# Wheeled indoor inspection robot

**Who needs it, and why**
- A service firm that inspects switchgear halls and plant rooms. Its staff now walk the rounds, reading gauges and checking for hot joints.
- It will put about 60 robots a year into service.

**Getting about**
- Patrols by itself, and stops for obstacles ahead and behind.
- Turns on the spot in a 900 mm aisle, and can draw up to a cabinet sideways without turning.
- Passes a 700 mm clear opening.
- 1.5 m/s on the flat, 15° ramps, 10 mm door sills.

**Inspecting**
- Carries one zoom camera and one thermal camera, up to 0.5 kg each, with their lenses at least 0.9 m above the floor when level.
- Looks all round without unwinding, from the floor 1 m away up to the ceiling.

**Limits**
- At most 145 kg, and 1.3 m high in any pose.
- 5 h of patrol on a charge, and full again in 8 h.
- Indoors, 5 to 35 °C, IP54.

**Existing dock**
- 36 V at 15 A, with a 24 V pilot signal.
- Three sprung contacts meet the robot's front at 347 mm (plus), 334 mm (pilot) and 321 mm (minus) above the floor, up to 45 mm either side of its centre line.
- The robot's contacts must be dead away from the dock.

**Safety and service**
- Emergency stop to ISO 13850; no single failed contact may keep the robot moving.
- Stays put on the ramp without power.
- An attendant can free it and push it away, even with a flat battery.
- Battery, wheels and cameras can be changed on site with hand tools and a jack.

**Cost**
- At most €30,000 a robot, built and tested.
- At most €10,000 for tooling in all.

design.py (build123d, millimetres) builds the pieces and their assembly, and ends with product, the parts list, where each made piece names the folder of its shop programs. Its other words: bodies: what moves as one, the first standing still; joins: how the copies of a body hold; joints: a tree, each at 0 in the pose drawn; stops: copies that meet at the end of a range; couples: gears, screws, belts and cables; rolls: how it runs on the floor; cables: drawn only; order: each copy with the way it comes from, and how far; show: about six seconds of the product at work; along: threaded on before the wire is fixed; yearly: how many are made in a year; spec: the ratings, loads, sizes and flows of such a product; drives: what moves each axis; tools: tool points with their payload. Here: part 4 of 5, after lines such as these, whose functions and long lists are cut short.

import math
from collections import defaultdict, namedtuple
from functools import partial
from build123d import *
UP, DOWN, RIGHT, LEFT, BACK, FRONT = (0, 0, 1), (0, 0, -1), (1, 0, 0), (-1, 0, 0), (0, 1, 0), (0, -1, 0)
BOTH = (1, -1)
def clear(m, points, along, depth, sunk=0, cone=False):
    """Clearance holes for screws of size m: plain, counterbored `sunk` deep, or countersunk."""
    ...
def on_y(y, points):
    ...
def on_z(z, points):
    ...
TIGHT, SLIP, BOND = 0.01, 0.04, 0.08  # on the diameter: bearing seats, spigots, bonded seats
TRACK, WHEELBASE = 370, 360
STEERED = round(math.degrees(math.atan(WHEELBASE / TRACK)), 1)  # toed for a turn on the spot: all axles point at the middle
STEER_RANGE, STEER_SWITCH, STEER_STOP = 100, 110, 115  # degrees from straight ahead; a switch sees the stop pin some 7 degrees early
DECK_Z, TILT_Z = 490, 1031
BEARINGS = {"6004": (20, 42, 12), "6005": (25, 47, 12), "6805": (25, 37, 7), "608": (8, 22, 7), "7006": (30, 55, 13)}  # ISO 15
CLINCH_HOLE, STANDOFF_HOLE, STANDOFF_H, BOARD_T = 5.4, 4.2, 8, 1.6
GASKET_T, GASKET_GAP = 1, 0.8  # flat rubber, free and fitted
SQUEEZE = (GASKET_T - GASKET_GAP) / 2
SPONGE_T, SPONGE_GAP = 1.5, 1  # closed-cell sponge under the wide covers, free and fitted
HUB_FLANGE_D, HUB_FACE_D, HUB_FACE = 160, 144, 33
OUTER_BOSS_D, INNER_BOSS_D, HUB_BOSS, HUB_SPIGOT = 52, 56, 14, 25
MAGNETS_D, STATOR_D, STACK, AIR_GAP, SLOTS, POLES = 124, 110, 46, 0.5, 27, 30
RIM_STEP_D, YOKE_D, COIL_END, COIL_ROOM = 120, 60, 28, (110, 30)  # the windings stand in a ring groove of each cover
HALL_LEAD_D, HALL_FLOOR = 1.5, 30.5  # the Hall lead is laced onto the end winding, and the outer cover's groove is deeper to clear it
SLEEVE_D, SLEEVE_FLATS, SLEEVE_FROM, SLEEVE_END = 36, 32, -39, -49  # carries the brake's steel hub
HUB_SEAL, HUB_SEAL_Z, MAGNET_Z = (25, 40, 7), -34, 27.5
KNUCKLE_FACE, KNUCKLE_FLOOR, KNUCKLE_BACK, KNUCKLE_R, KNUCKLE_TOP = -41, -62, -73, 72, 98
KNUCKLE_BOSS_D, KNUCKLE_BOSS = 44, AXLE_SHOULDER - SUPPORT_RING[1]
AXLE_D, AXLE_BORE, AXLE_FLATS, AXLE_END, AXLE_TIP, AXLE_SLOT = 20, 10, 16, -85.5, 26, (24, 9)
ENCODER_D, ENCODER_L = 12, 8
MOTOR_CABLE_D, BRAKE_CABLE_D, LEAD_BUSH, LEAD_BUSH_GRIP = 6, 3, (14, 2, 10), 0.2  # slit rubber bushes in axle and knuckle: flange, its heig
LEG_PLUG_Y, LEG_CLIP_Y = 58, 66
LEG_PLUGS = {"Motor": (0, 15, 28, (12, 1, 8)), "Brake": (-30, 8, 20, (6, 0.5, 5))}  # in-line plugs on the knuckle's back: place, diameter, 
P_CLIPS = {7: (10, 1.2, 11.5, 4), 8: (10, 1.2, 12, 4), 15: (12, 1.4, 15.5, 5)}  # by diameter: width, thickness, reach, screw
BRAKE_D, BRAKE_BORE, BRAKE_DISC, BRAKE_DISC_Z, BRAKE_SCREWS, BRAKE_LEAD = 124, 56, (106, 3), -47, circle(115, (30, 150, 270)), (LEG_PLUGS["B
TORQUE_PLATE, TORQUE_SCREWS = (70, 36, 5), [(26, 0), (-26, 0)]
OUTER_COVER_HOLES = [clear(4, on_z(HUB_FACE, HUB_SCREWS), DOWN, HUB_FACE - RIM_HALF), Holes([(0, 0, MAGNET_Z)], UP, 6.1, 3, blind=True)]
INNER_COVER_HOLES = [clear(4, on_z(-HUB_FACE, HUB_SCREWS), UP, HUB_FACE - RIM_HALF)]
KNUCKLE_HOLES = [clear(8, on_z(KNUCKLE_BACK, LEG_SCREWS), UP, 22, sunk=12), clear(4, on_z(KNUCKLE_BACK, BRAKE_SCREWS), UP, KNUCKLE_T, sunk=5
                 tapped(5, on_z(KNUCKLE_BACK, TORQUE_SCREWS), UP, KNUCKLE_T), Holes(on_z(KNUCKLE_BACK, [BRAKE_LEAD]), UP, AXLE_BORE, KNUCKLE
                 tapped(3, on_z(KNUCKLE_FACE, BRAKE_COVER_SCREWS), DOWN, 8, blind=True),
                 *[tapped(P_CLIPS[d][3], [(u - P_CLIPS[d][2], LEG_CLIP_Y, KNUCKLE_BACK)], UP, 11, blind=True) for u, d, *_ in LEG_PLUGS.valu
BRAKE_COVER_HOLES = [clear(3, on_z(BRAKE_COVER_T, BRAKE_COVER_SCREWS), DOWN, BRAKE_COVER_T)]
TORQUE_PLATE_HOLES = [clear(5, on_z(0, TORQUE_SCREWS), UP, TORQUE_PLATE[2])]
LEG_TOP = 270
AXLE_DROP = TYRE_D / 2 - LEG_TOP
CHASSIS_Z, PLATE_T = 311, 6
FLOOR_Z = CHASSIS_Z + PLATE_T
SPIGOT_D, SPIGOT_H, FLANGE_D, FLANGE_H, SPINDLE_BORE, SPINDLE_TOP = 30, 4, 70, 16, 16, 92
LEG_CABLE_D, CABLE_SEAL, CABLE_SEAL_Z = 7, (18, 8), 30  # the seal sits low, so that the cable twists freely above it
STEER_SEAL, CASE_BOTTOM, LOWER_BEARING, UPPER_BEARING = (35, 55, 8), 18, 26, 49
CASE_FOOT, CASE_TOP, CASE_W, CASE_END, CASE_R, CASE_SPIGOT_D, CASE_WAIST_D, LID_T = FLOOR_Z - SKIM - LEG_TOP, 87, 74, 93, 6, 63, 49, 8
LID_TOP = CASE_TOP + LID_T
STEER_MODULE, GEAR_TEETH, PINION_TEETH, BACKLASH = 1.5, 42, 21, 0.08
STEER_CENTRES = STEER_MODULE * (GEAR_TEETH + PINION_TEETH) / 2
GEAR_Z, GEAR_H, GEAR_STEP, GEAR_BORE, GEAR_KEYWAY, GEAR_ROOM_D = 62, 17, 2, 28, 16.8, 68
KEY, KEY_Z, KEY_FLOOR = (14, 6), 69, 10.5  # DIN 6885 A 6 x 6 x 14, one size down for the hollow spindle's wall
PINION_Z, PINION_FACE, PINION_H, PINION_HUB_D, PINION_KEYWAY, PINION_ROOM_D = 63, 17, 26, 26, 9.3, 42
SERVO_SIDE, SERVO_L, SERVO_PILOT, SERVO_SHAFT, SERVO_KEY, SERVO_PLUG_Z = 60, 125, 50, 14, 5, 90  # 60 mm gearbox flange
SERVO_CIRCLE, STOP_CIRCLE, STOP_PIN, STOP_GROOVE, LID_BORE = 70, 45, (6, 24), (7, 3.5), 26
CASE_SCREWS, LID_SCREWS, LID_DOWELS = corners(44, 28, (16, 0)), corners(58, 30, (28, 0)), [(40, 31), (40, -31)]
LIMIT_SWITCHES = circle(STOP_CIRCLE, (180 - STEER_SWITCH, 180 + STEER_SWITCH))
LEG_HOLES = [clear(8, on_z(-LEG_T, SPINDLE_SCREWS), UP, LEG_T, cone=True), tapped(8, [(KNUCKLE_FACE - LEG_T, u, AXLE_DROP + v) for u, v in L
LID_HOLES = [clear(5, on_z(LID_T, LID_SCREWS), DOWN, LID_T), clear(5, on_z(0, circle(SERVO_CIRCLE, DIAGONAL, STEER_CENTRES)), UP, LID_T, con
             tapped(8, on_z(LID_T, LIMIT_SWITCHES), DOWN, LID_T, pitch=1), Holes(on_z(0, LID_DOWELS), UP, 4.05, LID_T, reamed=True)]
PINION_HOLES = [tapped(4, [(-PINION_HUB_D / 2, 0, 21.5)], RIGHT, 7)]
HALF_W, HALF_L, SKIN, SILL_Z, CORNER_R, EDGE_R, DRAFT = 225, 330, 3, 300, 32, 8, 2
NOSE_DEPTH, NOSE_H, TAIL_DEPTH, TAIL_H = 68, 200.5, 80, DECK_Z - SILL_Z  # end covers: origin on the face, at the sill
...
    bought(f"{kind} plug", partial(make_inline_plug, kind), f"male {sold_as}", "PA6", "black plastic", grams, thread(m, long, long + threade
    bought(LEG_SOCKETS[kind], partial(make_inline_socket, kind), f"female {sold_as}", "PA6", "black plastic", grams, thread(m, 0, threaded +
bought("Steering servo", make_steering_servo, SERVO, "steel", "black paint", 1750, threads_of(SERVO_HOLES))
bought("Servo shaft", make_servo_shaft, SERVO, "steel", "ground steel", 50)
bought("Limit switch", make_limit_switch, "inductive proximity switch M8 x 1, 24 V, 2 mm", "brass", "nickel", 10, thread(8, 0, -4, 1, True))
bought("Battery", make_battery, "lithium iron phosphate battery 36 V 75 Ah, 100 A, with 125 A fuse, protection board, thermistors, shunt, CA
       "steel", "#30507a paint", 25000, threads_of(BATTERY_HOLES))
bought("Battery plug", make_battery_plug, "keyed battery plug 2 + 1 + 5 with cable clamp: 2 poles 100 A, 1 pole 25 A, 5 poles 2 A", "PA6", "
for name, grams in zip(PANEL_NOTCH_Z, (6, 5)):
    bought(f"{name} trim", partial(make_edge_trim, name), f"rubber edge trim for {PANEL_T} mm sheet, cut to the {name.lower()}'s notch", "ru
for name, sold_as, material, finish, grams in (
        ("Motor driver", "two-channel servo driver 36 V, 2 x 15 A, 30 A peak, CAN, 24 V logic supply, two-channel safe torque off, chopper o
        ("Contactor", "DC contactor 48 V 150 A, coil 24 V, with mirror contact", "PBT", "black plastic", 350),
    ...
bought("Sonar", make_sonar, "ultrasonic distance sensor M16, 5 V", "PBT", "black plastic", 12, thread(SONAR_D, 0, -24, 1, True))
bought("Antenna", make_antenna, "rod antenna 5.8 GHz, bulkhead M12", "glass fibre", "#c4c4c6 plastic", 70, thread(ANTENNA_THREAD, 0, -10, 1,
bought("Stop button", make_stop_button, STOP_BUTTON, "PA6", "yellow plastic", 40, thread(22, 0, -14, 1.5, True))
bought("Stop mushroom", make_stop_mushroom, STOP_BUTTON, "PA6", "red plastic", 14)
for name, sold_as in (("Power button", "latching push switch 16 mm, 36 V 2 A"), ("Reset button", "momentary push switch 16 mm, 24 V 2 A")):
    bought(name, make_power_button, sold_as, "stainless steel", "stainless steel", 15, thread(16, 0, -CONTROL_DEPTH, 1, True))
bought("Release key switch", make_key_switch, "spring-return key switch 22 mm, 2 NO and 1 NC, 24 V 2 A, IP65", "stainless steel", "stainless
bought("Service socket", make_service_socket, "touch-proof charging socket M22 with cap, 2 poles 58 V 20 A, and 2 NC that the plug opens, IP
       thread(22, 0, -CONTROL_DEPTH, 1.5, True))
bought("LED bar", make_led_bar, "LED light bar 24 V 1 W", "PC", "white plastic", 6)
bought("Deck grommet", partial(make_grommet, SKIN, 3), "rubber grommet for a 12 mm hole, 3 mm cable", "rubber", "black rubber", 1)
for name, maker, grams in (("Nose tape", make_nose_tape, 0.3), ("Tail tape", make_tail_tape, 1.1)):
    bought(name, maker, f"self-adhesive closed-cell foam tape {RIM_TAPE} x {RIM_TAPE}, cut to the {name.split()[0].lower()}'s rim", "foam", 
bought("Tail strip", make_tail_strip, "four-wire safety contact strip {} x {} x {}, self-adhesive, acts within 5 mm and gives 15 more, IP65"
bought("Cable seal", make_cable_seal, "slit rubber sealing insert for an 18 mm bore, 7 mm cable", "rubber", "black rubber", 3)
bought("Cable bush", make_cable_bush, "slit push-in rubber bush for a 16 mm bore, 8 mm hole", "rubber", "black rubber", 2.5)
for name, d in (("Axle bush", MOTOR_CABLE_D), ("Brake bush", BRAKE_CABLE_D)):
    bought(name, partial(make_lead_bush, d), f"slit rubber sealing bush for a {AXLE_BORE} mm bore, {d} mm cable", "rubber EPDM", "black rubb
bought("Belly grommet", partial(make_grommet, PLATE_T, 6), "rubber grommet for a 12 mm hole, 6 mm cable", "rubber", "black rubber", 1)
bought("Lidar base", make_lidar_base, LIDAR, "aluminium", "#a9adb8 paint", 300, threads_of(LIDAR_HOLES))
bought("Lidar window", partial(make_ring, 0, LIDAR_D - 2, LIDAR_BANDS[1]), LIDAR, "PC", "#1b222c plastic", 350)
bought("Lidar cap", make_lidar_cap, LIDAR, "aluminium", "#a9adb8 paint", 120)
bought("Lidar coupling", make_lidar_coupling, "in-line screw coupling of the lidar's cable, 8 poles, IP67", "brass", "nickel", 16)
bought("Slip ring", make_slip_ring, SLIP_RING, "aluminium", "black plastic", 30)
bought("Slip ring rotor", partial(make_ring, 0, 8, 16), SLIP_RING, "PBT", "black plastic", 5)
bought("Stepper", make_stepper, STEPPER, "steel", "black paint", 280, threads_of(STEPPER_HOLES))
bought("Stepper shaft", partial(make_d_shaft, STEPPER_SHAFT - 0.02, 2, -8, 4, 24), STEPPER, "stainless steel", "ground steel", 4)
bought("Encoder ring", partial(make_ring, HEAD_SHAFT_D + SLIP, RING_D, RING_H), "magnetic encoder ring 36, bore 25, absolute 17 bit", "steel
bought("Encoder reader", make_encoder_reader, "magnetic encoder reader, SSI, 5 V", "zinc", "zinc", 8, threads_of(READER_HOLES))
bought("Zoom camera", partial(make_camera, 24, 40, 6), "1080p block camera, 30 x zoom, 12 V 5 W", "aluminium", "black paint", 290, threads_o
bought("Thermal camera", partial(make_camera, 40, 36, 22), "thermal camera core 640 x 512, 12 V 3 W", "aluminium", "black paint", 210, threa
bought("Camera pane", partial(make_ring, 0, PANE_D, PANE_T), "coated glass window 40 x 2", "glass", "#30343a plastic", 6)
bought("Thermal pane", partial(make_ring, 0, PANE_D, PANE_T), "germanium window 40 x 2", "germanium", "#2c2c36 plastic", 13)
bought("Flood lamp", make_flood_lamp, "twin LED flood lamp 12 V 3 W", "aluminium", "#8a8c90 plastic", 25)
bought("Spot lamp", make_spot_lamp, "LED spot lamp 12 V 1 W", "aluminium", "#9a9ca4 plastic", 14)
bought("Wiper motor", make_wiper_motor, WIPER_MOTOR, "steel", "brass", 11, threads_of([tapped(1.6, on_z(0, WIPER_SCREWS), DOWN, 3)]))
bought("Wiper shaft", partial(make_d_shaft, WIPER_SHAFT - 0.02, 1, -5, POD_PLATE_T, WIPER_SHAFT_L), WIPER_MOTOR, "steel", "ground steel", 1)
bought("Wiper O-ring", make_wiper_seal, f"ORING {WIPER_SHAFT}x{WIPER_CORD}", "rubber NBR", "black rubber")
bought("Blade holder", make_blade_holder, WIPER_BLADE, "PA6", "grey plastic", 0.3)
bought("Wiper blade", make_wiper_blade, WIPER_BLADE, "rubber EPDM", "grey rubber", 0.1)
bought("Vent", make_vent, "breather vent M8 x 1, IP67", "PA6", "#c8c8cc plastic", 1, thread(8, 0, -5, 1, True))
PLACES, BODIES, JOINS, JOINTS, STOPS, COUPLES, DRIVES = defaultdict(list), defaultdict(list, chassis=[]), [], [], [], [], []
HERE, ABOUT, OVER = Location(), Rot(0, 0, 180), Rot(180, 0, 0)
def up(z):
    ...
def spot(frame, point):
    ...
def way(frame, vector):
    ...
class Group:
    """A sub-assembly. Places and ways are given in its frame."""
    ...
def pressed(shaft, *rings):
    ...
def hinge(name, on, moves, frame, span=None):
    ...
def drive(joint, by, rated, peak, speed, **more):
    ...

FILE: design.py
def weld_frame(robot):
    chassis = robot.put("Chassis plate", up(CHASSIS_Z))
    posts = robot.put("Post", [turn * place for turn in (HERE, ABOUT) for s in BOTH
                               for place in (Pos(POST_X, s * POSTS_Y[0], FLOOR_Z), Pos(s * POST_X, POSTS_Y[1], FLOOR_Z) * Rot(0, 0, 90))], weld=chassis)  # MIG fillets
    robot.put("Side post", [turn * Pos(WALL_T - HALF_W, -ANGLE / 2, FLOOR_Z) for turn in (HERE, ABOUT)], weld=chassis)
    upright = Rot(90, 0, 0) * up(-PLATE_T / 2)
    robot.put("Cover bracket", [Pos(0, s * (HALF_L - SKIN - PLATE_T / 2), FLOOR_Z) * turn * upright for s in BOTH for turn in (HERE, ABOUT)], weld=chassis)
    top = robot.put("Top plate", up(TOP_Z))
    JOINS.extend([top, post, "weld"] for post in posts)
    robot.put("Corner post", [Pos(*at, FLOOR_Z) for at in CORNER_POSTS])
    robot.screws("Cap", 16, CORNER_POST_FEET, up(CHASSIS_Z), colour="black ")
    for post, place in zip(posts, PLACES["Post"]):
        robot.put("Rivet nut", [place * facing(p, RIGHT) for p in POST_HOLES[0].points], way(place, RIGHT), 20, stake=post)
    robot.put("Sill seal", [Pos(0, s * (HALF_L - depth + SILL_SEAL[1] / 2), CHASSIS_Z - (SILL_GAP + SILL_SEAL[2]) / 2) for s, depth in ((-1, NOSE_DEPTH), (1, TAIL_DEPTH))], DOWN, glue=chassis)
    robot.put("Tray seal", [Pos(s * (BATTERY[0] + 1 + TRAY_SEAL[1]) / 2, 0, CHASSIS_Z - TRAY_SEAL[2]) * Rot(0, 0, 90) for s in BOTH], DOWN, glue=chassis)
    robot.put("Belly grommet", [Pos(*at, CHASSIS_Z) for at in BELLY_GLANDS], snap=chassis)


def corner_frames(corner):
    """The steering housing's, the leg's and the wheel's frame, and how far the wheel stands from straight ahead."""
    sx, sy = CORNERS[corner]
    axis = Pos(sx * TRACK / 2, sy * WHEELBASE / 2, LEG_TOP)
    steered = sx * sy * STEERED
    leg = axis * Rot(0, 0, 90 - 90 * sx + steered)
    return axis * Rot(0, 0, -90 * sy), leg, leg * up(AXLE_DROP) * Plane.YZ.location, steered

def build_steering(robot, corner):
    case, leg_frame, _, steered = corner_frames(corner)
    sx, sy = CORNERS[corner]
    leg, geared = f"{corner} leg", f"{corner} pinion"
    g = Group(f"{corner} steering housing", case)
    housing = g.put("Steering housing")
    lower = g.bearing("7006", up(LOWER_BEARING), DOWN, housing, leg)
    g.put("Steering seal", up(CASE_BOTTOM), DOWN, press=housing)
    g.put("Lid dowel", [Pos(*p, CASE_TOP - LID_T) for p in LID_DOWELS], press=housing)
    robot.fit(g, UP, 220)
    robot.screws("Cap", 16, clear(6, on_z(CHASSIS_Z - LEG_TOP, CASE_SCREWS), UP, PLATE_T), case, colour="black ")
    spindle = robot.put("Steering spindle", leg_frame, DOWN, 100, leg)
    pressed(spindle, lower)  # against a 38 x 3.5 tube that stands on the inner ring through the housing's open top, so the balls carry none of it
    robot.bearing("7006", case * up(UPPER_BEARING), UP, housing, leg)  # pressed by its outer ring; the inner one slides down the spindle
    robot.put("Gear key", leg_frame * Pos(KEY_FLOOR, 0, KEY_Z) * Rot(0, 90, 0), [way(leg_frame, (6, 0, 0)), (0, 0, 170)], body=leg)
    g = Group(f"{corner} steering gear", leg_frame, leg)
    gear = g.put("Steering gear", up(GEAR_Z))
    g.put("Stop pin", Pos(0, sx * sy * STOP_CIRCLE / 2, CASE_TOP + STOP_GROOVE[1] - 0.5 - STOP_PIN[1]), press=gear)
    robot.fit(g, UP, 170)
    robot.put("Lock nut KM5", leg_frame * up(GEAR_Z + GEAR_H), UP, 170, leg)  # by an axial socket of the nut's own diameter, which passes the stop pin

    ratio = GEAR_TEETH / PINION_TEETH
    motor = Pos(STEER_CENTRES, 0, LID_TOP)
    shaft = motor * Rot(0, 0, 180 + 180 / PINION_TEETH - ratio * (90 - 90 * sx + steered + 90 * sy))
    g = Group(f"{corner} steering drive", case)
    g.put("Steering lid", up(CASE_TOP))
    servo = g.unit([("Steering servo", motor), ("Servo shaft", shaft, geared)])
    g.screws("Countersunk", 16, LID_HOLES[1], up(CASE_TOP))
    pinion = g.put("Steering pinion", shaft * up(PINION_Z - LID_TOP), DOWN, body=geared)
    g.screws("Set", 6, PINION_HOLES[0], shaft * up(PINION_Z - LID_TOP), geared)
    g.put("Limit switch", [Pos(*p, LID_TOP) for p in LIMIT_SWITCHES])
    robot.fit(g, UP, 170)
    robot.screws("Cap", 16, LID_HOLES[0], case * up(CASE_TOP))
    # the leg's cable is let down the spindle, one socket behind the other, and laid in the groove before the leg closes it
    robot.put("Cable seal", leg_frame * up(CABLE_SEAL_Z), DOWN, 120, leg, press=spindle)
    robot.put("Cable bush", leg_frame * up(SPINDLE_TOP), UP, 170, leg, press=spindle)
    robot.put("Leg", leg_frame, DOWN, 120, leg)
    robot.screws("Countersunk", 25, LEG_HOLES[0], leg_frame, leg)
    clip = Pos(sx * CLIPS[0][0], sy * CLIPS[0][1], TOP_Z) * Rot(0, 0, 90 - 90 * sx) * OVER
    robot.put("Cable clip", clip, DOWN, 30)
    robot.screws("Cap", 8, clear(4, [(0, 0, 2 * CLIP[1])], DOWN, 2 * CLIP[1]), clip, brought=(sx * 150, 0, 0))

    hinge(f"{corner} steering", "chassis", leg, case, [round(-STEER_RANGE - steered, 1), round(STEER_RANGE - steered, 1)])
    hinge(geared, "chassis", geared, case * motor)
    COUPLES.append({"follows": geared, "drive": f"{corner} steering", "ratio": -ratio, "between": [pinion, gear]})
    drive(f"{corner} steering", servo, 22, 50, 180)  # 0.32 N m x 80 x 0.87; the driver limits the peak


def leg_plug(kind, halves=0):
    """A point on a connector's axis: the plug's tail, the joint, or the socket's tail."""
    u, d, long, _ = LEG_PLUGS[kind]
    return u, LEG_PLUG_Y + halves * long, KNUCKLE_BACK - P_CLIPS[d][1] - d / 2


def build_wheel(robot, corner):
    frame = corner_frames(corner)[2]
    leg, wheel = f"{corner} leg", f"{corner} wheel"
    motor = Group(f"{corner} hub motor", frame, leg)
    axle = motor.put("Axle")
    stator, *coils, _ = motor.unit([("Hub stator", HERE), ("End winding", up(STACK / 2)), ("End winding", up(-COIL_END)), ("Hall board", up(COIL_END) * Rot(0, 0, 55))])
    JOINS.extend([coil, stator, "glue"] for coil in coils)  # wound round the teeth and varnished by the stator's maker
    motor.put("Wheel encoder", up(AXLE_TIP - ENCODER_L), glue=axle)
    # the motor's cable is pushed up the axle tails first, and soldered to windings, Hall board and encoder
    motor.put("Axle bush", up(AXLE_END), DOWN, press=axle)
    # the cable now hangs straight out of the axle; cover, ring, knuckle, torque plate and nut are threaded over its 15 mm plug, and come off the same way

    g = Group(f"{corner} inner cover", frame, wheel)
    cover = g.put("Inner hub cover")
    g.put("Hub seal", up(HUB_SEAL_Z), press=cover)
    inner = g.bearing("6005", up(-AXLE_TIP), UP, cover, leg)
    g.put("V-ring", up(-HUB_FACE) * OVER, DOWN, press=cover)
    g.put("Brake hub", up(SLEEVE_END), DOWN, glue=cover)
    motor.fit(g, DOWN)
    g = Group(f"{corner} rim", frame, wheel)
    rim = g.put("Rim")
    magnets = g.put("Magnet ring", glue=rim)
    tyre = g.put("Tyre", travel=80, glue=rim)
    motor.fit(g)
    motor.screws("Button", 14, INNER_COVER_HOLES[0], body=wheel)
    g = Group(f"{corner} outer cover", frame, wheel)
    cover = g.put("Outer hub cover")
    g.put("Encoder magnet", up(MAGNET_Z), DOWN, glue=cover)
    pressed(axle, stator, inner, g.bearing("6004", up(HUB_BOSS), DOWN, cover, leg))  # the two inner rings are only a push fit
    motor.fit(g)
    motor.screws("Button", 14, OUTER_COVER_HOLES[0], body=wheel)

    g = Group(f"{corner} knuckle", frame, leg)
    knuckle = g.put("Knuckle")
    g.unit([("Brake body", HERE), ("Brake disc", up(BRAKE_DISC_Z), wheel)])
    g.screws("Cap", 12, KNUCKLE_HOLES[1], colour="black ")
    g.put("Brake cover", up(KNUCKLE_FACE))
    g.screws("Button", 8, BRAKE_COVER_HOLES[0], up(KNUCKLE_FACE))
    g.put("Brake bush", Pos(*BRAKE_LEAD, KNUCKLE_BACK), DOWN, press=knuckle)
    motor.put("Support ring", up(KNUCKLE_BOSS), DOWN)
    motor.fit(g, DOWN)  # by hand, cold, with 24 V on the brake, so that the loose disc slips onto the splines
    plate = up(KNUCKLE_BACK - TORQUE_PLATE[2])
    motor.put("Torque plate", plate, DOWN)
    motor.screws("Cap", 16, TORQUE_PLATE_HOLES[0], plate, colour="black ")
    motor.put("Lock nut KM4", plate * OVER, DOWN)  # 50 N m give 14 kN: the shoulder holds 19 N m by friction, and the flats take the peak
    for kind, (u, d, *_) in LEG_PLUGS.items():
        _, t, reach, m = P_CLIPS[d]
        foot = Pos(u - reach, LEG_CLIP_Y, KNUCKLE_BACK) * OVER
        g = Group(f"{corner} {kind.lower()} plug", frame, leg)
        g.put(f"{kind} plug clip", foot, FRONT, clamp=g.put(f"{kind} plug", facing(leg_plug(kind), BACK)))
        motor.fit(g, DOWN)
        motor.screws("Button", 12, clear(m, [(0, 0, 2 * t)], DOWN, 2 * t), foot, colour="black ")
    robot.fit(motor, DOWN)
    robot.screws("Cap", 20, KNUCKLE_HOLES[0], frame, leg, "black ", brought=(0, 0, -200))
    for kind, name in LEG_SOCKETS.items():
        robot.put(name, frame * facing(leg_plug(kind, 1), BACK), [(0, 0, 10), way(frame, (0, 0, -LEG_PLUGS[kind][1] - 4)), (0, 0, -260)], body=leg)

    hinge(wheel, leg, wheel, frame)
    drive(wheel, [stator, magnets], 12, 36, 812, brake=True)
    return [wheel, tyre]


FRONT_PANEL = up(PANEL_MID) * Plane.XZ.offset(PANEL_Y).location
REAR_PANEL = ABOUT * FRONT_PANEL


def build_electrics(robot):
    side = up(PANEL_MID) * Plane.YZ.offset(HEAT_X).location
    for label, piece, frame, holes, units, board in (
            ("left drivers", "Heat plate", side, HEAT_PLATE_HOLES, ["Motor driver"], None), ("right drivers", "Heat plate", ABOUT * side, HEAT_PLATE_HOLES, ["Motor driver"], None),
            ("power", "Power panel", FRONT_PANEL, POWER_PANEL_HOLES, POWER_UNITS, "Power board"),
            ("computing", "Computer panel", REAR_PANEL, COMPUTER_PANEL_HOLES, COMPUTER_UNITS, "Control board")):
        g = Group(label, frame)
        sheet = g.put(piece)
        g.put("Clinch nut", [facing(p, DOWN) for p in holes[1].points], DOWN, press=sheet)  # clinched, like all such nuts and standoffs
        if board:
            g.put(f"{piece} trim", come=BACK, glue=sheet)
            g.board(board, sheet)
        g.boxes(units, up(PANEL_T), 10)
        robot.fit(g, way(frame, UP) if board else [way(frame, (0, 0, 3)), (0, 0, 200)], 150)
        robot.screws("Cap", 16, holes[0], frame)
    robot.boxes(FLOOR_UNITS, up(FLOOR_Z), 8)
    robot.put("Charge relay", DOCK_RELAY, FRONT, 100)
    robot.screws("Cap", 8, clear(4, on_z(EAR_T, unit_screws("Charge relay")), DOWN, EAR_T), DOCK_RELAY)
    robot.boxes(BELLY_UNITS, up(CHASSIS_Z) * OVER, 8)
    for at in FANS:
        robot.put("Fan", Pos(*at, FLOOR_Z), RIGHT if at[0] > 0 else LEFT, 140)
    robot.screws("Cap", 20, FAN_HOLES)
    robot.put("Air filter", [Pos(*at, CHASSIS_Z - FILTER[1]) for at in VENTS], DOWN)
    robot.screws("Button", 12, FILTER_HOLES, colour="black ")


NOSE = Pos(0, -HALF_L, SILL_Z)
CHARGER = NOSE * Plane.XZ.offset(BEZEL_PROUD).location * Pos(0, BLOCK_Z)
PEDESTAL = Pos(0, LIDAR_Y, DECK_TOP)
LIDAR_PLUG_Z = DECK_TOP + PEDESTAL_H + LIDAR_BANDS[0] / 2
LIDAR_DROP = [Vector(-88, LIDAR_Y, LIDAR_PLUG_Z), Vector(-88, -300, 512)]  # the cable's straight run toward the nose
COUPLING_AT = facing(LIDAR_DROP[0], LIDAR_DROP[1] - LIDAR_DROP[0]) * up(COUPLING_FROM)


def build_end_covers(robot):
    for piece, frame, face in (("Nose cover", NOSE, SKIN), ("Tail cover", ABOUT * NOSE * Pos(0, SKIN - TAIL_FACE), TAIL_FACE)):
        g = Group(piece.lower(), frame)
        cover = g.put(piece)
        for p in on_y(0, SONARS):
            g.through_wall(["Sonar"], SONAR_D, facing(p, FRONT), face)
        if frame is NOSE:
            (z0, _, y0), (z1, _, y1) = NOSE_RECESS[-2:]
            g.put("Nose window", Plane((0, y0, z0), RIGHT, (0, z0 - z1, y1 - y0)).location, FRONT, glue=cover)
            g.put("Cheek plate", [Pos(0, -CHEEK_T / 2) * turn * Plane.XZ.offset(-CHEEK_T / 2).location for turn in (HERE, ABOUT)], FRONT, glue=cover)  # on transfer tape
            contacts = Group("charging contacts", CHARGER)
            contacts.put("Charging block")
            for strip, v in zip(("Charging strip", "Charging strip", "Pilot strip"), STRIP_ROWS):
                contacts.put(strip, Pos(0, v, BLOCK[2] - STRIP_SUNK))
            contacts.screws("Cap", 8, BLOCK_HOLES[0])
            g.put("Bezel", come=FRONT)
            g.fit(contacts, FRONT)
            g.screws("Button", 16, NOSE_HOLES[2])
            g.put("Nose tape", [Pos(s * (HALF_W - RIM_TAPE / 2), NOSE_DEPTH + RIM_TAPE / 2) for s in BOTH], BACK, glue=cover)
        else:
            g.put("Tail tape", Pos(0, TAIL_DEPTH), BACK, glue=cover)
            g.put("Tail strip", Plane.XZ.location * Pos(0, TAIL_STRIP_Z), FRONT, glue=cover)
        robot.fit(g, way(frame, FRONT))
        robot.screws("Button", 10, COVER_HOLES[0], frame, colour="white ", sunk=-CHEEK_T * (frame is NOSE))


def build_sides(robot):
    for hand, s, turn in (("Left", 1, HERE), ("Right", -1, ABOUT)):
        robot.put("Side wall", up(SILL_Z) * Plane.YZ.offset(s * (HALF_W - WALL_T / 2) - WALL_T / 2).location, (s, 0, 0))
        flank = turn * up(SILL_Z) * Plane.YZ.offset(HALF_W).location
        robot.put("Skirt", flank, (s, 0, 0))
        robot.screws("Countersunk", 12, SKIRT_HOLES[0], flank, colour="blue ")
        g = Group(f"{hand.lower()} shoulder")
        shoulder = g.put(f"{hand} shoulder")
        cap = g.put(f"{hand} lamp cap", come=FRONT, glue=shoulder)
        g.put(f"{hand} rear cap", come=BACK, travel=80, glue=shoulder)
        g.put("Lamp lens", up(LAMP_Z + LENS_H / 2) * Rot(0, 90 - 90 * s, 0) * up(-LENS_H / 2), DOWN, glue=cap)
        g.put("LED bar", Pos(s * LED_AT[0], LED_AT[1], LAMP_Z + LENS_H + 2), DOWN, glue=cap)
        g.through_wall(["Antenna"], ANTENNA_THREAD, Pos(s * ANTENNA_AT[0], ANTENNA_AT[1], SHOULDER_Z))
        robot.fit(g, UP, 120)
        robot.screws("Countersunk", 12, SHOULDER_HOLES[0], turn, colour="blue ")


def build_decks(robot):
    robot.put("Deck gasket", up(DECK_Z - SKIN - (SPONGE_T - SPONGE_GAP) / 2), UP, 480)  # down over the mast
    robot.put("Deck spacer", [Pos(*p, DECK_Z - SKIN) for p in DECK_SCREWS])
    lidar = Group("lidar", PEDESTAL)
    lidar.put("Lidar pedestal")
    lidar.unit([(f"Lidar {part}", up(PEDESTAL_H + sum(LIDAR_BANDS[:k]))) for k, part in enumerate(("base", "window", "cap"))])
    lidar.screws("Cap", 16, PEDESTAL_HOLES[1])
    g = Group("front deck", up(DECK_TOP - SKIN))
    deck = g.put("Front deck")
    g.put("Clinch nut", [facing(p, DOWN) for p in FRONT_DECK_HOLES[1].points], DOWN, press=deck)
    g.put("Deck grommet", Pos(*DECK_GLAND), snap=deck)
    g.fit(lidar)
    g.screws("Cap", 20, PEDESTAL_HOLES[0], Pos(0, LIDAR_Y, SKIN))
    robot.fit(g, [(0, 0, 60), (0, -150, 0)])
    robot.screws("Button", 12, FRONT_DECK_HOLES[0], g.frame, colour="black ")
    robot.put("Lidar coupling", COUPLING_AT, UP, 120)

    g = Group("rear deck", up(DECK_TOP - SKIN))
    g.put("Rear deck")
    for name, (m, at) in CONTROLS.items():
        g.through_wall([name, "Stop mushroom"] if name == "Stop button" else [name], m, Pos(*at, SKIN))
    robot.fit(g, [(0, 0, 60), (0, 150, 0)])
    robot.screws("Button", 12, REAR_DECK_HOLES[0], g.frame, colour="black ")
    robot.put("Lifting eye", [Pos(x, y, MAST_Z) * Rot(0, 0, math.degrees(math.atan(y / x))) for x, y in EYES])  # the rings lie in the slings' plane


PAN_DRIVE = Plane((-WORM_CENTRES, 0, PAN_WHEEL_Z), RIGHT, BACK).location
TILT_DRIVE = Plane((TILT_WHEEL_X, 0, TILT_Z - WORM_CENTRES), UP, BACK).location
MESHED = Plane((WORM_CENTRES, 0, 0), LEFT, BACK).location  # the worm wheel in a drive's frame
RING_ON_WHEEL = up(-WHEEL_FACE / 2 - RING_H)
TILT_AXIS = up(TILT_Z) * Plane.YZ.location
HEAD_FRONT = up(HEAD_Z + HEAD[2] / 2) * ABOUT * Plane.XZ.offset(-HEAD[1] / 2 - HEAD_COVER_T).location
HEAD_BACK = ABOUT * HEAD_FRONT
POD_FRAMES = {s: Pos(s * POD_X, 0, TILT_Z) * Plane.XZ.location for s in BOTH}


def worm_drive(axis, frame, wheel, ratio):
    body = f"{axis} worm"
    motor = Group(f"{axis} motor", frame, "head")
    stepper = motor.unit([("Stepper", up(MOTOR_FACE)), ("Stepper shaft", up(MOTOR_FACE), body)])
    worm = motor.put("Worm", body=body)
    motor.screws("Set", 3, WORM_HOLES[0], body=body, sunk=0.5)
    g = Group(f"{axis} drive", frame, "head")
    pressed(worm, g.bearing("608", up(WORM_BEARING_Z), UP, g.put("Worm bracket"), body))
    g.put("Encoder reader", come=FRONT)
    g.screws("Cap", 16, WORM_BRACKET_HOLES[3])
    g.fit(motor, DOWN, 70)
    g.screws("Button", 8, WORM_BRACKET_HOLES[0])
    g.put("Worm nut", up(PILLAR_TO), body=body)
    g.put("Bearing keeper", up(PILLAR_TO))
    g.screws("Button", 8, KEEPER_HOLES[0], up(PILLAR_TO))
    hinge(body, "head", body, frame)
    COUPLES.append({"follows": body, "drive": axis, "ratio": ratio, "between": [worm, wheel]})  # run in as a pair and packed with synthetic gear grease
    drive(axis, stepper, 3, 6, 60 if axis == "pan" else 30)  # peak: 0.45 N m x 50 x 0.27, rated: half of it; the worm locks itself
    return g


def pod_front(s):
    frame = POD_FRAMES[s] * up(POD_FRONT + GASKET_GAP)
    kind = "Thermal" if s > 0 else "Camera"
    g = Group(f"{kind.lower()} front", frame, "pods")
    plate = g.put(f"{kind} front")
    g.put(f"{kind} pane", Pos(0, LENS_Y, POD_PLATE_T - PANE_T), glue=plate)  # bedded in silicone
    g.put("Spot lamp" if s > 0 else "Flood lamp", Pos(0, LAMP_Y), DOWN, glue=plate)
    if s < 0:
        pivot = Pos(*WIPER_AT) * Rot(0, 0, WIPER_PARK)
        g.put("Wiper O-ring", Pos(*WIPER_AT, (WIPER_BUSH[1] + WIPER_GLAND[1]) / 2), DOWN)
        motor = g.unit([("Wiper motor", Pos(*WIPER_AT)), ("Wiper shaft", pivot, "wiper")], DOWN)
        g.screws("Cap", 6, CAMERA_FRONT_HOLES[1])
        pins = g.put("Wiper stop", [Pos(*p, POD_PLATE_T - WIPER_PIN[1] / 2) for p in WIPER_STOPS], press=plate)
        wiper, top = Group("wiper", frame * pivot * up(POD_PLATE_T + WIPER_LIFT), "wiper"), up(WIPER_HUB[1])
        hub = wiper.put("Wiper hub")
        wiper.put("Wiper arm", top)
        wiper.screws("Cap", 4, ARM_HOLES[0], top)
        holder, _ = wiper.unit([("Blade holder", HERE), ("Wiper blade", HERE)], DOWN)
        wiper.put("Blade pin", top * facing((ARM_EYE.X, -BLADE_PIN[1] / 2, ARM_EYE.Y), BACK), FRONT, press=holder)
        g.fit(wiper)
        g.screws("Set", 3, WIPER_HOLES[0], pivot * up(POD_PLATE_T + WIPER_LIFT), "wiper")
        hinge("wiper", "pods", "wiper", frame * pivot, [0, WIPER_SWEEP])
        STOPS.extend({"joint": "wiper", "at": at, "between": [hub, pin]} for at, pin in zip((0, WIPER_SWEEP), pins))
        drive("wiper", motor, 0.1, 0.3, 180)
    return g


def build_pod(s):
    hub = Plane((-s * POD[0] / 2, 0, 0), (0, 0, -1) if s > 0 else (0, 1, 0), (s, 0, 0)).location  # its set screws stand above and behind
    flipped, rolled = Rot(0, 90 - 90 * s, 0), Rot(0, 0, 90 - 90 * s)
    name = "Thermal camera" if s > 0 else "Zoom camera"
    sled = Group(name.lower(), POD_FRAMES[s], "pods")
    sheet = sled.put("Camera sled", flipped)
    sled.put("Clinch nut", [flipped * facing(p, RIGHT) for p in SLED_HOLES[1].points], (s, 0, 0), press=sheet)
    sled.put(name, come=BACK, travel=80)
    sled.screws("Button", 8, SLED_HOLES[0]._replace(points=SLED_HOLES[0].points[:2]))
    g = Group(f"{name.lower()} pod", POD_FRAMES[s], "pods")
    g.put("Pod body", rolled)
    g.fit(sled, UP, 220)
    g.put("Pod hub", hub, (-s, 0, 0))
    g.screws("Countersunk", 16, POD_HUB_HOLES[0], hub)
    g.put("Vent", rolled * facing(POD_HOLES[1].points[0], RIGHT), (s, 0, 0))
    front, back = up(POD_FRONT + GASKET_GAP), OVER * up(POD_BACK + GASKET_GAP)
    g.put("Pod gasket", front * up(SQUEEZE - GASKET_T))
    g.fit(pod_front(s))
    g.screws("Countersunk", 16, POD_PLATE_HOLES[0], front, colour="white ")
    g.put("Pod gasket", back * up(SQUEEZE - GASKET_T), DOWN)
    g.put("Pod back", back, DOWN)
    g.screws("Countersunk", 16, POD_PLATE_HOLES[0], back, colour="white ")
    return g, POD_FRAMES[s] * hub

def build_head():
    floor = up(HEAD_Z)
    hinge("pan", "chassis", "head", floor)
    hinge("tilt", "head", "pods", ABOUT * TILT_AXIS, [-90, 90])
    head = Group("head", body="head")
    head.put("Head housing", floor)

    g = Group("tilt shaft", body="pods")
    shaft = g.put("Tilt shaft", TILT_AXIS)
    g.put("Encoder ring", TILT_DRIVE * MESHED * RING_ON_WHEEL, RIGHT, 80, glue=shaft)
    wheel = g.put("Worm wheel", TILT_DRIVE * MESHED, RIGHT, 80)
    g.screws("Set", 5, WORM_WHEEL_HOLES[0], TILT_DRIVE * MESHED)
    g.put("Wheel spacer", TILT_DRIVE * MESHED, RIGHT)
    for x, come in ((HEAD_INSIDE, RIGHT), (WAVE_FITTED - HEAD_INSIDE - BEARINGS["6805"][2], LEFT)):
        pressed(shaft, g.unit([("Bearing 6805 outer ring", TILT_AXIS * up(x), "head"), ("Bearing 6805 inner ring", TILT_AXIS * up(x))], come)[1])
    head.fit(g, RIGHT, 160)
    for hand, turn in (("left", HERE), ("right", ABOUT)):
        g = Group(f"{hand} tilt cap", turn * TILT_AXIS * up(HEAD[0] / 2), "head")
        g.put("Tilt seal", up(CAP_H - 0.5) * OVER, press=g.put("Tilt cap"))
        if hand == "right":
            g.put("Wave washer", up(BEARINGS["6805"][2] - HEAD_SIDE - WAVE_FITTED), DOWN)
        head.fit(g, way(g.frame, UP))
        head.screws("Countersunk", 12, TILT_CAP_HOLES[0], g.frame)
    head.fit(worm_drive("tilt", TILT_DRIVE, wheel, WHEEL_TEETH), [(0, 0, -12), (0, -110, 0)])
    head.sealed_screws("Button", 10, TILT_SLOTS, floor, "white ")

    bearings = Group("pan bearings", floor, "head")
    hub = bearings.put("Pan hub")
    bearings.bearing("6805", up(PAN_BEARINGS[0]), DOWN, hub, "chassis")
    bearings.put("Pan spacer", body="chassis")  # the lock nut clamps through it, past the balls
    bearings.bearing("6805", up(PAN_BEARINGS[1]), UP, hub, "chassis")
    g = Group("pan spindle")
    spindle = g.put("Pan spindle", up(BASE_Z))
    g.fit(bearings)
    g.put("Wheel spacer", PAN_DRIVE * MESHED)
    wheel = g.put("Worm wheel", PAN_DRIVE * MESHED)
    g.put("Encoder ring", PAN_DRIVE * MESHED * RING_ON_WHEEL, glue=spindle)
    g.put("Lock nut KM4", up(PAN_WHEEL_Z + WHEEL_FACE / 2 + RING_H))
    g.screws("Set", 5, WORM_WHEEL_HOLES[0], PAN_DRIVE * MESHED)
    g.unit([("Slip ring", up(BASE_Z)), ("Slip ring rotor", up(BASE_Z + 4), "head")], DOWN)
    g.screws("Set", 10, PAN_SPINDLE_HOLES[1], up(BASE_Z), sunk=(PAN_FOOT_D - SLIP_RING_D + SLIP) / 2 - 10)
    head.fit(g, DOWN)
    head.screws("Cap", 10, PAN_HUB_HOLES[0], floor)
    head.fit(worm_drive("pan", PAN_DRIVE, wheel, -WHEEL_TEETH), [(-3, 0, 0), (-5.5, 0, 2), (0, -110, 0)])
    head.sealed_screws("Button", 10, PAN_SLOTS, floor)

    for s in BOTH:  # a pod's leads go ahead of it through the shaft, with their plugs, and out of its window
        pod, hub = build_pod(s)
        head.fit(pod, (s, 0, 0))
        for holes in POD_HUB_HOLES[1:]:
            head.screws("Set", 12, holes, hub, "pods", sunk=POD_HUB_D / 2 - HEAD_FLAT - 12)
    g = Group("head back", HEAD_BACK, "head")
    g.board("Head board", g.put("Head back"), "Blind standoff")
    for frame in (HEAD_FRONT, HEAD_BACK):
        head.put("Head gasket", frame * up(HEAD_COVER_T - (SPONGE_T + SPONGE_GAP) / 2), way(frame, DOWN))
    head.put("Head front", HEAD_FRONT, FRONT)
    head.fit(g, BACK)
    for frame in (HEAD_FRONT, HEAD_BACK):
        head.screws("Button", 10, HEAD_COVER_HOLES[0], frame, colour="white ")
    return head


def fit_head(robot):
    """The slip ring is plugged to the mast's leads, which are drawn up through the base."""
    robot.fit(build_head())
    for holes in PAN_BASE_HOLES[2:]:
        robot.sealed_screws("Cap", 25, holes, up(BASE_Z))


def build_mast(robot):
    g = Group("mast")
    foot = g.put("Mast foot", up(MAST_Z - MAST_FOOT[2]))
    halves = [g.put("Mast half", up(MAST_Z) * turn, weld=foot) for turn in (HERE, ABOUT)]  # TIG, seams ground flush
    top = g.put("Mast top", up(MAST_TOP_Z))
    JOINS.extend([[*halves, "weld"], *[[top, half, "weld"] for half in halves]])
    base = g.put("Pan base", up(BASE_Z))
    g.screws("Button", 16, PAN_BASE_HOLES[0], up(BASE_Z), colour="white ")
    g.put("Pan seal", up(BASE_Z + PAN_SEAL_Z + PAN_SEAL[2]) * OVER, press=base)
    g.put("Pan dowel", Pos(*PAN_DOWEL_AT, BASE_Z), press=base)
    robot.fit(g)
    robot.screws("Cap", 16, TOP_PLATE_HOLES[0], up(TOP_Z))


def fit_battery(robot):
    g = Group("battery", up(TRAY_Z))
    g.put("Battery tray")
    g.put("Battery", up(TRAY_T), travel=100)
    g.screws("Button", 12, TRAY_HOLES[1], colour="black ")
    robot.fit(g, DOWN, 240)
    robot.screws("Button", 8, TRAY_HOLES[0], g.frame, colour="black ")
    face = g.frame * up(TRAY_T) * SOCKET_FACE
    robot.put("Battery plug", face, FRONT, 130)
    robot.screws("Cap", 10, BATTERY_PLUG_HOLES[0], face)


ROBOT = Group("robot")
weld_frame(ROBOT)
build_electrics(ROBOT)
for corner in CORNERS:
    build_steering(ROBOT, corner)
build_mast(ROBOT)
fit_battery(ROBOT)
build_sides(ROBOT)
build_end_covers(ROBOT)
build_decks(ROBOT)
WHEELS = [build_wheel(ROBOT, corner) for corner in CORNERS]
fit_head(ROBOT)

# ---------------------------------------------------------------- harness
# The battery has a 125 A fuse inside, ahead of its socket. All its leads end in one screwed plug, which clamps them.
# 36 V: the battery's load pole (100 A), which the power button switches -> main fuse 100 A -> contactor -> power board, four 20 A fuses -> four two-channel drivers.
#   The precharger lies across the contactor: it fills the capacitors with 2 A, and feeds the contactor's coil only when they stand at 95 %.
#   Each driver feeds its corner: hub motor (10 A, 30 A peak in the phases) with Hall board and encoder by the leg's cable, steering servo (4 A) with absolute encoder
#   by the servo lead, and two limit switches from its 24 V. The front right driver's chopper burns in the brake resistor what a full battery can't take.
# 36 V: branch fuse 15 A -> both converters.  Battery, converters and chargers have their minus leads on the power board's M5 terminal; all other cables carry their own return.
# Charging, 15 A: nose strips -> nose socket -> two charge relays -> charge fuse 20 A -> the battery's charge pole, which only takes current; the service socket lies on that fuse too.
#   No load hangs on this path, so a robot that is switched off stays off while it charges. The dock's own 24 V on the pilot strip close both relays; the control board only reads the pilot and their mirror contacts.
# 24 V 10 A: converter -> fuse block, 7.5 A -> control board and its two fuses.  3 A: stop relay, drivers' logic, lamps; through the stop relay the precharger and, by mast lead and slip ring, the head board.
#   5 A: to the four brakes (0.9 A each), by a pair in each leg's cable that passes no driver. They lie between two 100 V MOSFETs, and open only while both conduct; a 32 V clamp lies across them.
#   The upper one needs the stop relay's first contact and the controller, the lower one its fourth contact. Before each start the controller reads the brakes' line, and won't drive if either has failed.
#   To push the robot, the release key is held turned: one of its contacts works each MOSFET, the controller reads both, and a third opens the stop circuit.
#   The key is fed through the stop button's third contact, so a pressed stop button always sets the brakes. With a flat battery, a pack with its own key feeds the brake plugs.
# 12 V 10 A: converter -> fuse block -> computer 4 A, router 2 A, lidar 2 A, both fans 1 A.  5 V 1 A: on the control board, for the sonars.
# Head board: two stepper drivers (1.5 A), two encoder inputs, and a socket each for the zoom pod, its wiper with 3.3 V encoder, and the thermal pod.
#   Each camera's two Ethernet pairs cross the board to the slip ring, and go down the mast to a port of the router. The lidar's go to the computer.
# Sockets of one board that carry unlike pins differ in series or pin count, so that no lead fits where it would do harm.
# CAN is one line: head board (120 ohm) -> control board -> left drivers and back -> right drivers and back -> battery (120 ohm).
#   The battery reports its charge, current and temperatures, and warns before it cuts out.
# Stop button, two channels -> the tail strip, which joins them when it is pressed -> the service socket's two contacts, which a charger's plug opens -> stop relay.
#   Its four contacts cut contactor and head, the brakes, and both safe torque off inputs of every driver; the computer stays on.
#   The reset button arms it again, through the contactor's mirror contact, so a welded contactor blocks the start.
CABLES = []
RED, GREY, ORANGE = "red plastic", "grey plastic", "orange plastic"


def lead(d, *route, finish="black rubber"):
    """A cable along the corners of a route, bent to 3.2 diameters. A body's name in the route holds for the points after it."""
    body, stops = "chassis", []
    for item in route:
        if isinstance(item, str):
            body = item
        else:
            stops.append((body, Vector(*item)))
    runs = [b[1] - a[1] for a, b in zip(stops, stops[1:])]
    needs = [0, *[3.2 * d * math.tan(math.radians(a.get_angle(b)) / 2) for a, b in zip(runs, runs[1:])], 0]
    room = [min(1, (run.length - 0.5) / max(a + b, 0.01)) for run, a, b in zip(runs, needs, needs[1:])]
    marks = [(*stops[0], runs[0])]
    for k, (body, corner) in enumerate(stops[1:-1]):
        cut = max(needs[k + 1] * min(room[k:k + 2]), 0.2)
        marks += [(body, corner - runs[k].normalized() * cut, runs[k]), (body, corner + runs[k + 1].normalized() * cut, runs[k + 1])]
    marks.append((*stops[-1], runs[-1]))
    CABLES.append({"d": d, "finish": finish, "through": [[body, [round(v, 2) for v in at], [round(v, 4) for v in run.normalized()]] for body, at, run in marks]})


def plug(board, name, shift=0):
    frame = {"Power board": FRONT_PANEL, "Control board": REAR_PANEL, "Head board": HEAD_BACK}[board]
    u, v = PLUGS[board][name]
    return spot(frame * Pos(*BOARDS[board][2]), (u + shift, v, STANDOFF_H + BOARD_T + 0.5))


def port(unit, u=0, v=0):
    """A socket in the top face of a bought box."""
    frame = FRONT_PANEL * up(PANEL_T) if unit in POWER_UNITS else REAR_PANEL * up(PANEL_T) if unit in COMPUTER_UNITS else up(FLOOR_Z)
    return spot(frame * Pos(*UNITS[unit][4][0]), (u, v, UNITS[unit][2]))


def pole(name):
    """Where a lead leaves the battery's plug."""
    return spot(up(TRAY_Z + TRAY_T) * SOCKET_FACE, (*POLES_AT[name], PLUG_BODY[2]))


def out_to(point, reach):
    """From a socket on a panel straight out to that distance from the robot's middle."""
    return [point, (point[0], math.copysign(reach, point[1]), point[2])]


def to_trunk(point, reach, x, z):
    """From a socket on a panel to a lane through its notch, over the battery."""
    y = math.copysign(reach, point[1])
    over = [(math.copysign(15, point[0]), y, z)] if point[0] * x < 0 and abs(point[0]) > 30 else []
    return [*out_to(point, reach), *over, (x, y, z)]


def patch(d, a, b, reach, **finish):
    lead(d, *out_to(a, reach), *out_to(b, reach)[::-1], **finish)


def rise(point, z):
    """From a socket that faces up or down straight to that height."""
    return [point, (*point[:2], z)]


def jack(unit, k):
    """Where the cable leaves a right-angle plug, upward."""
    x, y, z = port(unit, *JACKS[unit][k])
    return x, y + PLUG_BOOT[1], z + PLUG_BOOT[0]


def from_floor(d, start, z, end, reach, **finish):
    """From a box on the floor up, across, and into a socket on a panel."""
    lead(d, *rise(start, z), (math.copysign(PANEL_HALF + 8, start[0]), math.copysign(reach, end[1]), z), *out_to(end, reach)[::-1], **finish)


def wire_corner(corner):
    sx, sy = CORNERS[corner]
    case, leg_frame, wheel, _ = corner_frames(corner)
    leg = f"{corner} leg"
    end = UNITS["Motor driver"][4][0][0] + UNITS["Motor driver"][0] / 2
    here = lambda *points: [(sx * x, sy * y, z) for x, y, z in points]
    to_driver = lambda start, x, z: [(start[0], start[1], z), (sx * x, start[1], z), (sx * x, sy * end, z)]
    in_wheel = lambda *points: [spot(wheel, p) for p in points]
    outlet, (_, y, z), (u, _, brake_z) = AXLE_END + LEAD_BUSH[2], leg_plug("Motor"), leg_plug("Brake")
    lead(MOTOR_CABLE_D, leg, *in_wheel((0, YOKE_D / 2 - 1, 5), (0, 0, 5), (0, 0, AXLE_END - 52), (0, y - 12, z), (0, y, z)))
    lead(1.5, leg, *in_wheel((-3, -2, AXLE_TIP - ENCODER_L), (-3, -2, outlet)), finish=GREY)
    laced = COIL_END + HALL_LEAD_D / 2
    lead(HALL_LEAD_D, leg, *in_wheel((0, 40, laced), (0, 28, laced), (0, 28, 10), (0, -2, 9), (3, -2, 0), (3, -2, outlet)), finish=GREY)
    lead(BRAKE_CABLE_D, leg, *in_wheel((*BRAKE_LEAD, KNUCKLE_FLOOR), (*BRAKE_LEAD, KNUCKLE_BACK - 20), (u, y - 4, brake_z), leg_plug("Brake")))
    fork = leg_plug("Motor", 2)[1] - 4  # the brake's pair leaves the leg's cable in the socket's boot
    lead(BRAKE_CABLE_D, leg, *in_wheel(leg_plug("Brake", 2), (u, fork, brake_z), (-5, fork, z)))
    low, (x, y_clip), high = LEG_CABLE_D / 2 + 0.2, CLIPS[0], TOP_Z - CLIP[1] - LEG_CABLE_D / 2
    lead(LEG_CABLE_D, leg, *in_wheel(leg_plug("Motor", 2)), *[spot(leg_frame, p) for p in ((z, 0, low), (0, 0, low), (0, 0, SPINDLE_TOP))], "chassis",
         *here((TRACK / 2, WHEELBASE / 2, 470), (206, 284, 470), (206, 284, 360), (146, 284, 360), (146, 284, high), (x + CLIP_REACH, y_clip + 18, high),
               (x + CLIP_REACH, y_clip - 18, high), (146, 140, 440), (146, end, 440)))  # torsion cable, 0.57 m from seal to clip: 175 degrees a metre at full lock
    lane = (sx * (46 - 2 * sy), 449)
    brake = to_trunk(plug("Control board", "brakes", 5 * sx + 2.5 * sy), 258, *lane)
    lead(3, *brake, (lane[0], sy * 160, lane[1]), *here((x, 160, high - 6), (x + CLIP_REACH, y_clip - CLIP[0] / 2, high)), finish=RED)
    servo = (sx * (TRACK - SERVO_SIDE) / 2, sy * (WHEELBASE / 2 - STEER_CENTRES))
    lead(6, *to_driver(servo, 133, LEG_TOP + LID_TOP + SERVO_PLUG_Z - 2), finish=ORANGE)
    for at, z in zip(LIMIT_SWITCHES, (400, 408)):
        top = spot(case, (*at, LID_TOP + 22))
        lead(3, top, *to_driver(top, 139, z), finish=GREY)
    supply = plug("Power board", corner)
    lead(6, *to_trunk(supply, 276, supply[0], 468), (supply[0], sy * 140, 468), *here((126, 140, 468), (126, 140, 350), (126, end, 350)), finish=RED)
    sonar = (sx * SONARS[0][0], sy * (HALF_L + GASKET_GAP - 24), SILL_Z + SONARS[0][1])
    socket_at = plug("Control board", "sonars", 2 * sx + 4 * sy)
    if sy > 0:  # CAN, 24 V and safe torque off to the rear driver, and on to the front one
        bus = plug("Control board", f"{corner.split()[1]} bus")
        lead(5, *to_trunk(bus, 270 + 3 * sx, sx * 40, 458), *here((40, 115, 458), (126, 115, 458), (126, 115, 375), (126, end, 375)), finish=GREY)
        top = PANEL_MID + UNITS["Motor driver"][1] / 2
        lead(5, *here((138, 30, top), (138, 30, top + 20), (138, -30, top + 20), (138, -30, top)), finish=GREY)
        lead(3, *out_to(sonar, 294), (sonar[0], 294, 420), (sx * 130, 320, 420), (sx * 120, 320, 366), *out_to(socket_at, 320)[::-1], finish=GREY)
    else:
        lead(3, *out_to(sonar, 294), (sonar[0], -294, 462), (sx * 51, -294, 462), (sx * 51, -250, 451), *to_trunk(socket_at, 286, sx * 51, 451)[::-1], finish=GREY)
        bar = (sx * LED_AT[0], LED_AT[1] + LED_BAR[1] / 2, LAMP_Z + 6)
        lead(2.5, *out_to(bar, 296), (bar[0], -296, 472), (sx * 45, -296, 472), (sx * 45, -250, 453), *to_trunk(plug("Control board", "lamps", 2 * sx), 300, sx * 45, 453)[::-1], finish=GREY)
        fan = (sx * (FANS[0][0] - 16), FANS[0][1] + FAN[0] / 2, FLOOR_Z + 5)
        lead(3, *rise(port("Fuse block", 20 + 2 * sx, -12), 440), (-135, 196, 440), (sx * 91, 196 + sx, 440), (sx * 91, -100, 440), (sx * 91, -100, fan[2]), fan, finish=RED)


def wire_power():
    def minus(shift):
        return plug("Power board", "inlet", INLET_POLES + shift)

    lead(8, *out_to(pole("plus"), 292), *out_to(port("Main fuse", 18), 292)[::-1], finish=RED)
    lead(8, *out_to(pole("minus"), 292), *out_to(minus(0), 292)[::-1])
    patch(8, port("Main fuse", -18), port("Contactor", -8, -12), 315, finish=RED)
    patch(8, port("Contactor", 8, 12), plug("Power board", "inlet", -INLET_POLES), 315, finish=RED)
    from_floor(4, port("Precharger", 10), 410, port("Contactor", -12), 304, finish=RED)
    from_floor(3, port("Precharger"), 430, port("Contactor", -14, 18), 302, finish=GREY)
    from_floor(3, port("Precharger", -10), 445, port("Stop relay", 0, -4), 316, finish=GREY)
    patch(3, port("Stop relay", 0, -14), port("Contactor", 12, -14), 317, finish=GREY)
    for v, d, u, z, finish in zip(STRIP_ROWS, (4, 4, 2), (-8, 0, 8), (450, 455, 459), (RED, "black rubber", GREY)):  # slack enough to lay the nose aside
        strip = spot(CHARGER, (STRIP_LEAD_X, v, BLOCK[2] - STRIP_SUNK))
        lead(d, *to_trunk(strip, 300 + v / 3, 62, z), *rise(port("Nose socket", u, -7), z)[::-1], finish=finish)
    for u, v, d, high, low, reach, finish in ((-8, -6, 4, 372, 360, 312, RED), (8, 6, 3, 384, 368, 310, GREY)):  # plus and pilot pass the relay on the floor first
        into, out = [spot(DOCK_RELAY, (w, v, UNITS["Charge relay"][2])) for w in (8, -8)]
        lead(d, *rise(port("Nose socket", u, 7), high), *rise(into, high)[::-1], finish=finish)
        lead(d, *rise(out, low), (out[0], -reach, low), *out_to(port("Charge relay", 8, v), reach)[::-1], finish=finish)
    from_floor(4, port("Nose socket", 0, 7), 378, minus(4), 312)
    patch(4, port("Charge relay", -8, -6), port("Charge fuse", 5, -5), 284, finish=RED)
    patch(4, port("Charge fuse", 0, 5), pole("charge"), 300, finish=RED)
    lead(3, *to_trunk(port("Charge relay", -8, 6), 282, 34, 452), *to_trunk(plug("Control board", "pilot"), 264, 34, 452)[::-1], finish=GREY)
    x, _, z = port("Stop relay", 0, UNITS["Stop relay"][1] / 2)
    lead(5, *rise((x, -278, z), 459), (-35, -278, 459), *to_trunk(plug("Control board", "relays"), 264, -35, 459)[::-1], finish=GREY)

    def under(name, shift=0):
        x, y = CONTROLS[name][1]
        return x + shift, y, DECK_TOP + GASKET_GAP - (STOP_DEPTH if name == "Stop button" else CONTROL_DEPTH)

    x, y = CONTROLS["Stop button"][1]
    button = (x + 10, y, DECK_Z - 33)
    lead(3, button, (34, *button[1:]), *to_trunk(port("Stop relay", 0, 30), 315, 34, button[2])[::-1], finish="yellow plastic")
    strip_z = SILL_Z + TAIL_STRIP_Z
    lead(2, (x, HALF_L + TAIL_FACE - SKIN, strip_z), (x, 323.5, strip_z), (x, 323.5, 480), (x, y + 10, DECK_Z - 16), finish="yellow plastic")
    lead(2.5, *rise(under("Reset button"), 449), (39, 190, 449), *to_trunk(port("Stop relay", 0, 20), 314, 39, 449)[::-1], finish=GREY)
    lead(2.5, *rise(under("Power button"), 446), (-20, 200, 446), (-20, -130, 446), (-15, -170, 472), *to_trunk(pole("switch"), 277, -15, 472)[::-1], finish=GREY)
    lead(3, *to_trunk(pole("data"), 277, 15, 472), *to_trunk(plug("Control board", "battery"), 258, 15, 472)[::-1], finish=GREY)
    for name, s in (("Release key switch", 1), ("Service socket", -1)):
        lead(3, *rise(under(name, 8 * s), 440), *rise(under("Stop button", 4 * s), 440)[::-1], finish="yellow plastic")
    lead(3, *rise(under("Release key switch", 5), 443), (28, 195, 443), (28, 220, 451), *to_trunk(plug("Control board", "release"), 268, 28, 451)[::-1], finish=GREY)
    for shift, end, finish in ((-3, port("Charge fuse", -5, -5), RED), (3, minus(-4), "black rubber")):
        x = 2 * shift - 8
        lead(4, *rise(under("Service socket", shift), 447), (x, 130, 447), (x, -130, 447), (x, -170, 462), *to_trunk(end, 282, x, 462)[::-1], finish=finish)
    for s, unit in ((1, "Converter 24 V"), (-1, "Converter 12 V")):
        for u, end, reach, z, finish in ((0, port("Main fuse", -4 * s, 5), 303 + 9 * s, 462, RED), (8, minus(2 * s), 308 + 8 * s, 466, "black rubber")):
            top, x = port(unit, s * u, -30), s * (135 + u / 2)
            lead(4, *to_trunk(end, reach, x, z), (x, -93, z), (top[0], -93, z), *rise(top, z)[::-1], finish=finish)
        top = port(unit, 0, 30)
        across = [(s * 135, 93, 470), (s * 135, 205, 460), (-150, 205, 460)] if s > 0 else [(s * 135, 93, 470), (s * 135, 215, 455)]
        lead(6, *rise(top, 470), (top[0], 93, 470), *across, *rise(port("Fuse block", -10 + 6 * s, -12), across[-1][2])[::-1], finish=RED)
    from_floor(5, port("Fuse block", -16, 6), 431, plug("Control board", "supply"), 276, finish=RED)
    from_floor(4, port("Fuse block", -4, 6), 400, port("Computer", 54, 8), 312, finish=RED)
    from_floor(3, port("Fuse block", 6, 6), 372, port("Router", 26), 308, finish=RED)
    (x, y), (wide, _, deep, _, [(at, _)]) = BELLY_GLANDS[1], UNITS["Brake resistor"]
    lead(6, (at + wide / 2, y, CHASSIS_Z - deep + 7), *rise((x, y, PANEL_MID - UNITS["Motor driver"][1] / 2), CHASSIS_Z - deep + 7)[::-1])


def wire_data():
    lead(4, *rise(jack("Router", 2), 456), *rise(jack("Computer", 1), 456)[::-1], finish="blue plastic")
    patch(3, port("Computer", 54, -8), plug("Control board", "computer"), 316, finish=GREY)
    from_floor(3, port("Inertial unit"), 380, port("Computer", -54, -12), 308, finish=GREY)
    for s in BOTH:
        foot = (s * ANTENNA_AT[0], ANTENNA_AT[1], SHOULDER_Z + GASKET_GAP - 10)
        lead(3, foot, (*foot[:2], 497), (foot[0], 200, 497), (s * 160, 235, 460), (s * 160, 316, 460), *out_to(port("Router", -34 * s), 316)[::-1])
    ring = BASE_Z - 22
    for k, x in enumerate((6, 0)):
        lead(4, *rise((x, 0, ring), 464), (x + 20, 70, 464), (x + 20, 270, 464), *rise(jack("Router", k), 464)[::-1], finish="blue plastic")
    lead(4, *rise((-6, 0, ring), 464), (-24, 70, 464), *to_trunk(plug("Control board", "head"), 262, -24, 464)[::-1], finish=RED)
    z, gland = LIDAR_PLUG_Z, BELLY_GLANDS[0]
    lead(6, (-LIDAR_D / 2 - 20, LIDAR_Y, z), LIDAR_DROP[0], COUPLING_AT.position)
    lead(6, spot(COUPLING_AT, (0, 0, COUPLING[1])), LIDAR_DROP[1], (-92, -345, 476), (-112, -362, 380), (-112, -355, 290), (*gland, 290), (*gland, 345),
         (-140, -270, 380), (-140, -300, 472), (-33, -300, 472), (-33, 290, 472), *rise(jack("Computer", 0), 472)[::-1])  # the lidar's cable hangs over the nose
    lead(3, (LIDAR_D / 2, LIDAR_Y, z), (70, LIDAR_Y, z), (120, -255, 530), (225, -275, 534), (244, -300, 500), (222, -340, 452), (176, -340, 452), (150, -338, 532), (100, -270, 540), (70, -170, 515),
         (*DECK_GLAND, 515), (*DECK_GLAND, 447), (20, -90, 447), (20, 208, 447), (-135, 208, 447), *rise(port("Fuse block", 8, -12), 447)[::-1], finish="white plastic")


def wire_head():
    def to_board(name, y, shift=0):
        return out_to(plug("Head board", name, shift), y)[::-1]

    top, over = BASE_Z + 20, TILT_Z - 22  # the leads are long enough to plug in with the back cover held beside the head
    lead(3, "head", *rise((2, 0, top), over), (2, 36, over), *to_board("ring", 40))
    for y, name in ((1.5, "zoom video"), (-1.5, "thermal video")):
        lead(2.5, "head", *rise((-1.5, y, top), over), (-45 + y, y, over), (-45 + y, 40 - y, over), *to_board(name, 40 - y), finish="blue plastic")
    lead(2.5, "head", *[spot(PAN_DRIVE, (0, -STEPPER_SIDE / 2 - lift, MOTOR_FACE - 32)) for lift in (0, 10)], (-52, -40, 1008), (-52, 40, 1004), *to_board("pan", 42), finish=RED)
    lead(2.5, "head", *[spot(TILT_DRIVE, (-STEPPER_SIDE / 2 - drop, 10, MOTOR_FACE - 32)) for drop in (0, 18)], *to_board("tilt", 30), finish=RED)
    for frame, way_on, shift in ((PAN_DRIVE, [(-40, 30, 1004)], -3), (TILT_DRIVE, [(-3, 40, 1014)], 3)):
        reader = [spot(frame, (3, -STEPPER_SIDE / 2 - lift, PILLAR_FROM - READER_T / 2)) for lift in (0, 6)]
        lead(1.5, "head", *reader, *way_on, *to_board("encoders", 44, shift), finish=GREY)
    for s, rear, name in ((1, 40, "thermal"), (-1, 24, "zoom")):
        pod = lambda *points: [spot(POD_FRAMES[s], p) for p in points]
        x = TILT_WINDOW_Z + 4 * s
        lead(3.5, "head", *to_board(name, 45)[::-1], *[(5 + 7 * s, y, 1044 - 3 * s) for y in (45, 22.5)], "pods", (x, 22.5, TILT_Z + 1.5), (x, 0, TILT_Z + 1.5), *pod((0, 1.5, 0), (0, 1.5, rear)))
        lead(2, "pods", *pod((0, SHELF_Y + CAMERA_SIDE, 60), (0, LAMP_Y, 60), (0, LAMP_Y, POD_FRONT + GASKET_GAP - 14)), finish=RED)
    lead(2.5, "head", *to_board("wiper", 42)[::-1], (x, 36, TILT_Z - 2), "pods", (x, 20, TILT_Z - 2), (x, 0, TILT_Z - 2),
         *pod((-27, -2, 0), (-27, -45.5, 0), (*WIPER_AT, 40), (*WIPER_AT, POD_FRONT + GASKET_GAP - 26)), finish=RED)


for corner in CORNERS:
    wire_corner(corner)
wire_power()
wire_data()
wire_head()

def copies(piece):
    shape = MAKERS[piece]()
    return [place * shape for place in PLACES[piece]]


if __name__ == "__main__":
    assembly = Compound(children=[
        *copies("Chassis plate"),  # Chassis plate
        *copies("Post"),  # Post
        *copies("Side post"),  # Side post
        *copies("Cover bracket"),  # Cover bracket
        *copies("Top plate"),  # Top plate
        *copies("Corner post"),  # Corner post
        *copies("Rivet nut"),  # Rivet nut
        *copies("Sill seal"),  # Sill seal
        *copies("Tray seal"),  # Tray seal
        *copies("Belly grommet"),  # Belly grommet
        *copies("Heat plate"),  # Heat plate
        *copies("Clinch nut"),  # Clinch nut
        *copies("Motor driver"),  # Motor driver
        *copies("Cap screw M4x10"),  # Cap screw M4x10
        *copies("Cap screw M4x16"),  # Cap screw M4x16
        *copies("Power panel"),  # Power panel
        *copies("Power panel trim"),  # Power panel trim
        *copies("Standoff"),  # Standoff
        *copies("Power board"),  # Power board
        *copies("Button screw M3x5"),  # Button screw M3x5
        *copies("Contactor"),  # Contactor
        *copies("Stop relay"),  # Stop relay
        *copies("Main fuse"),  # Main fuse
        *copies("Charge relay"),  # Charge relay
        *copies("Charge fuse"),  # Charge fuse
        *copies("Computer panel"),  # Computer panel
        *copies("Computer panel trim"),  # Computer panel trim
        *copies("Control board"),  # Control board
        *copies("Computer"),  # Computer
        *copies("Angled plug"),  # Angled plug
        *copies("Router"),  # Router
        *copies("Converter 24 V"),  # Converter 24 V
        *copies("Cap screw M4x8"),  # Cap screw M4x8
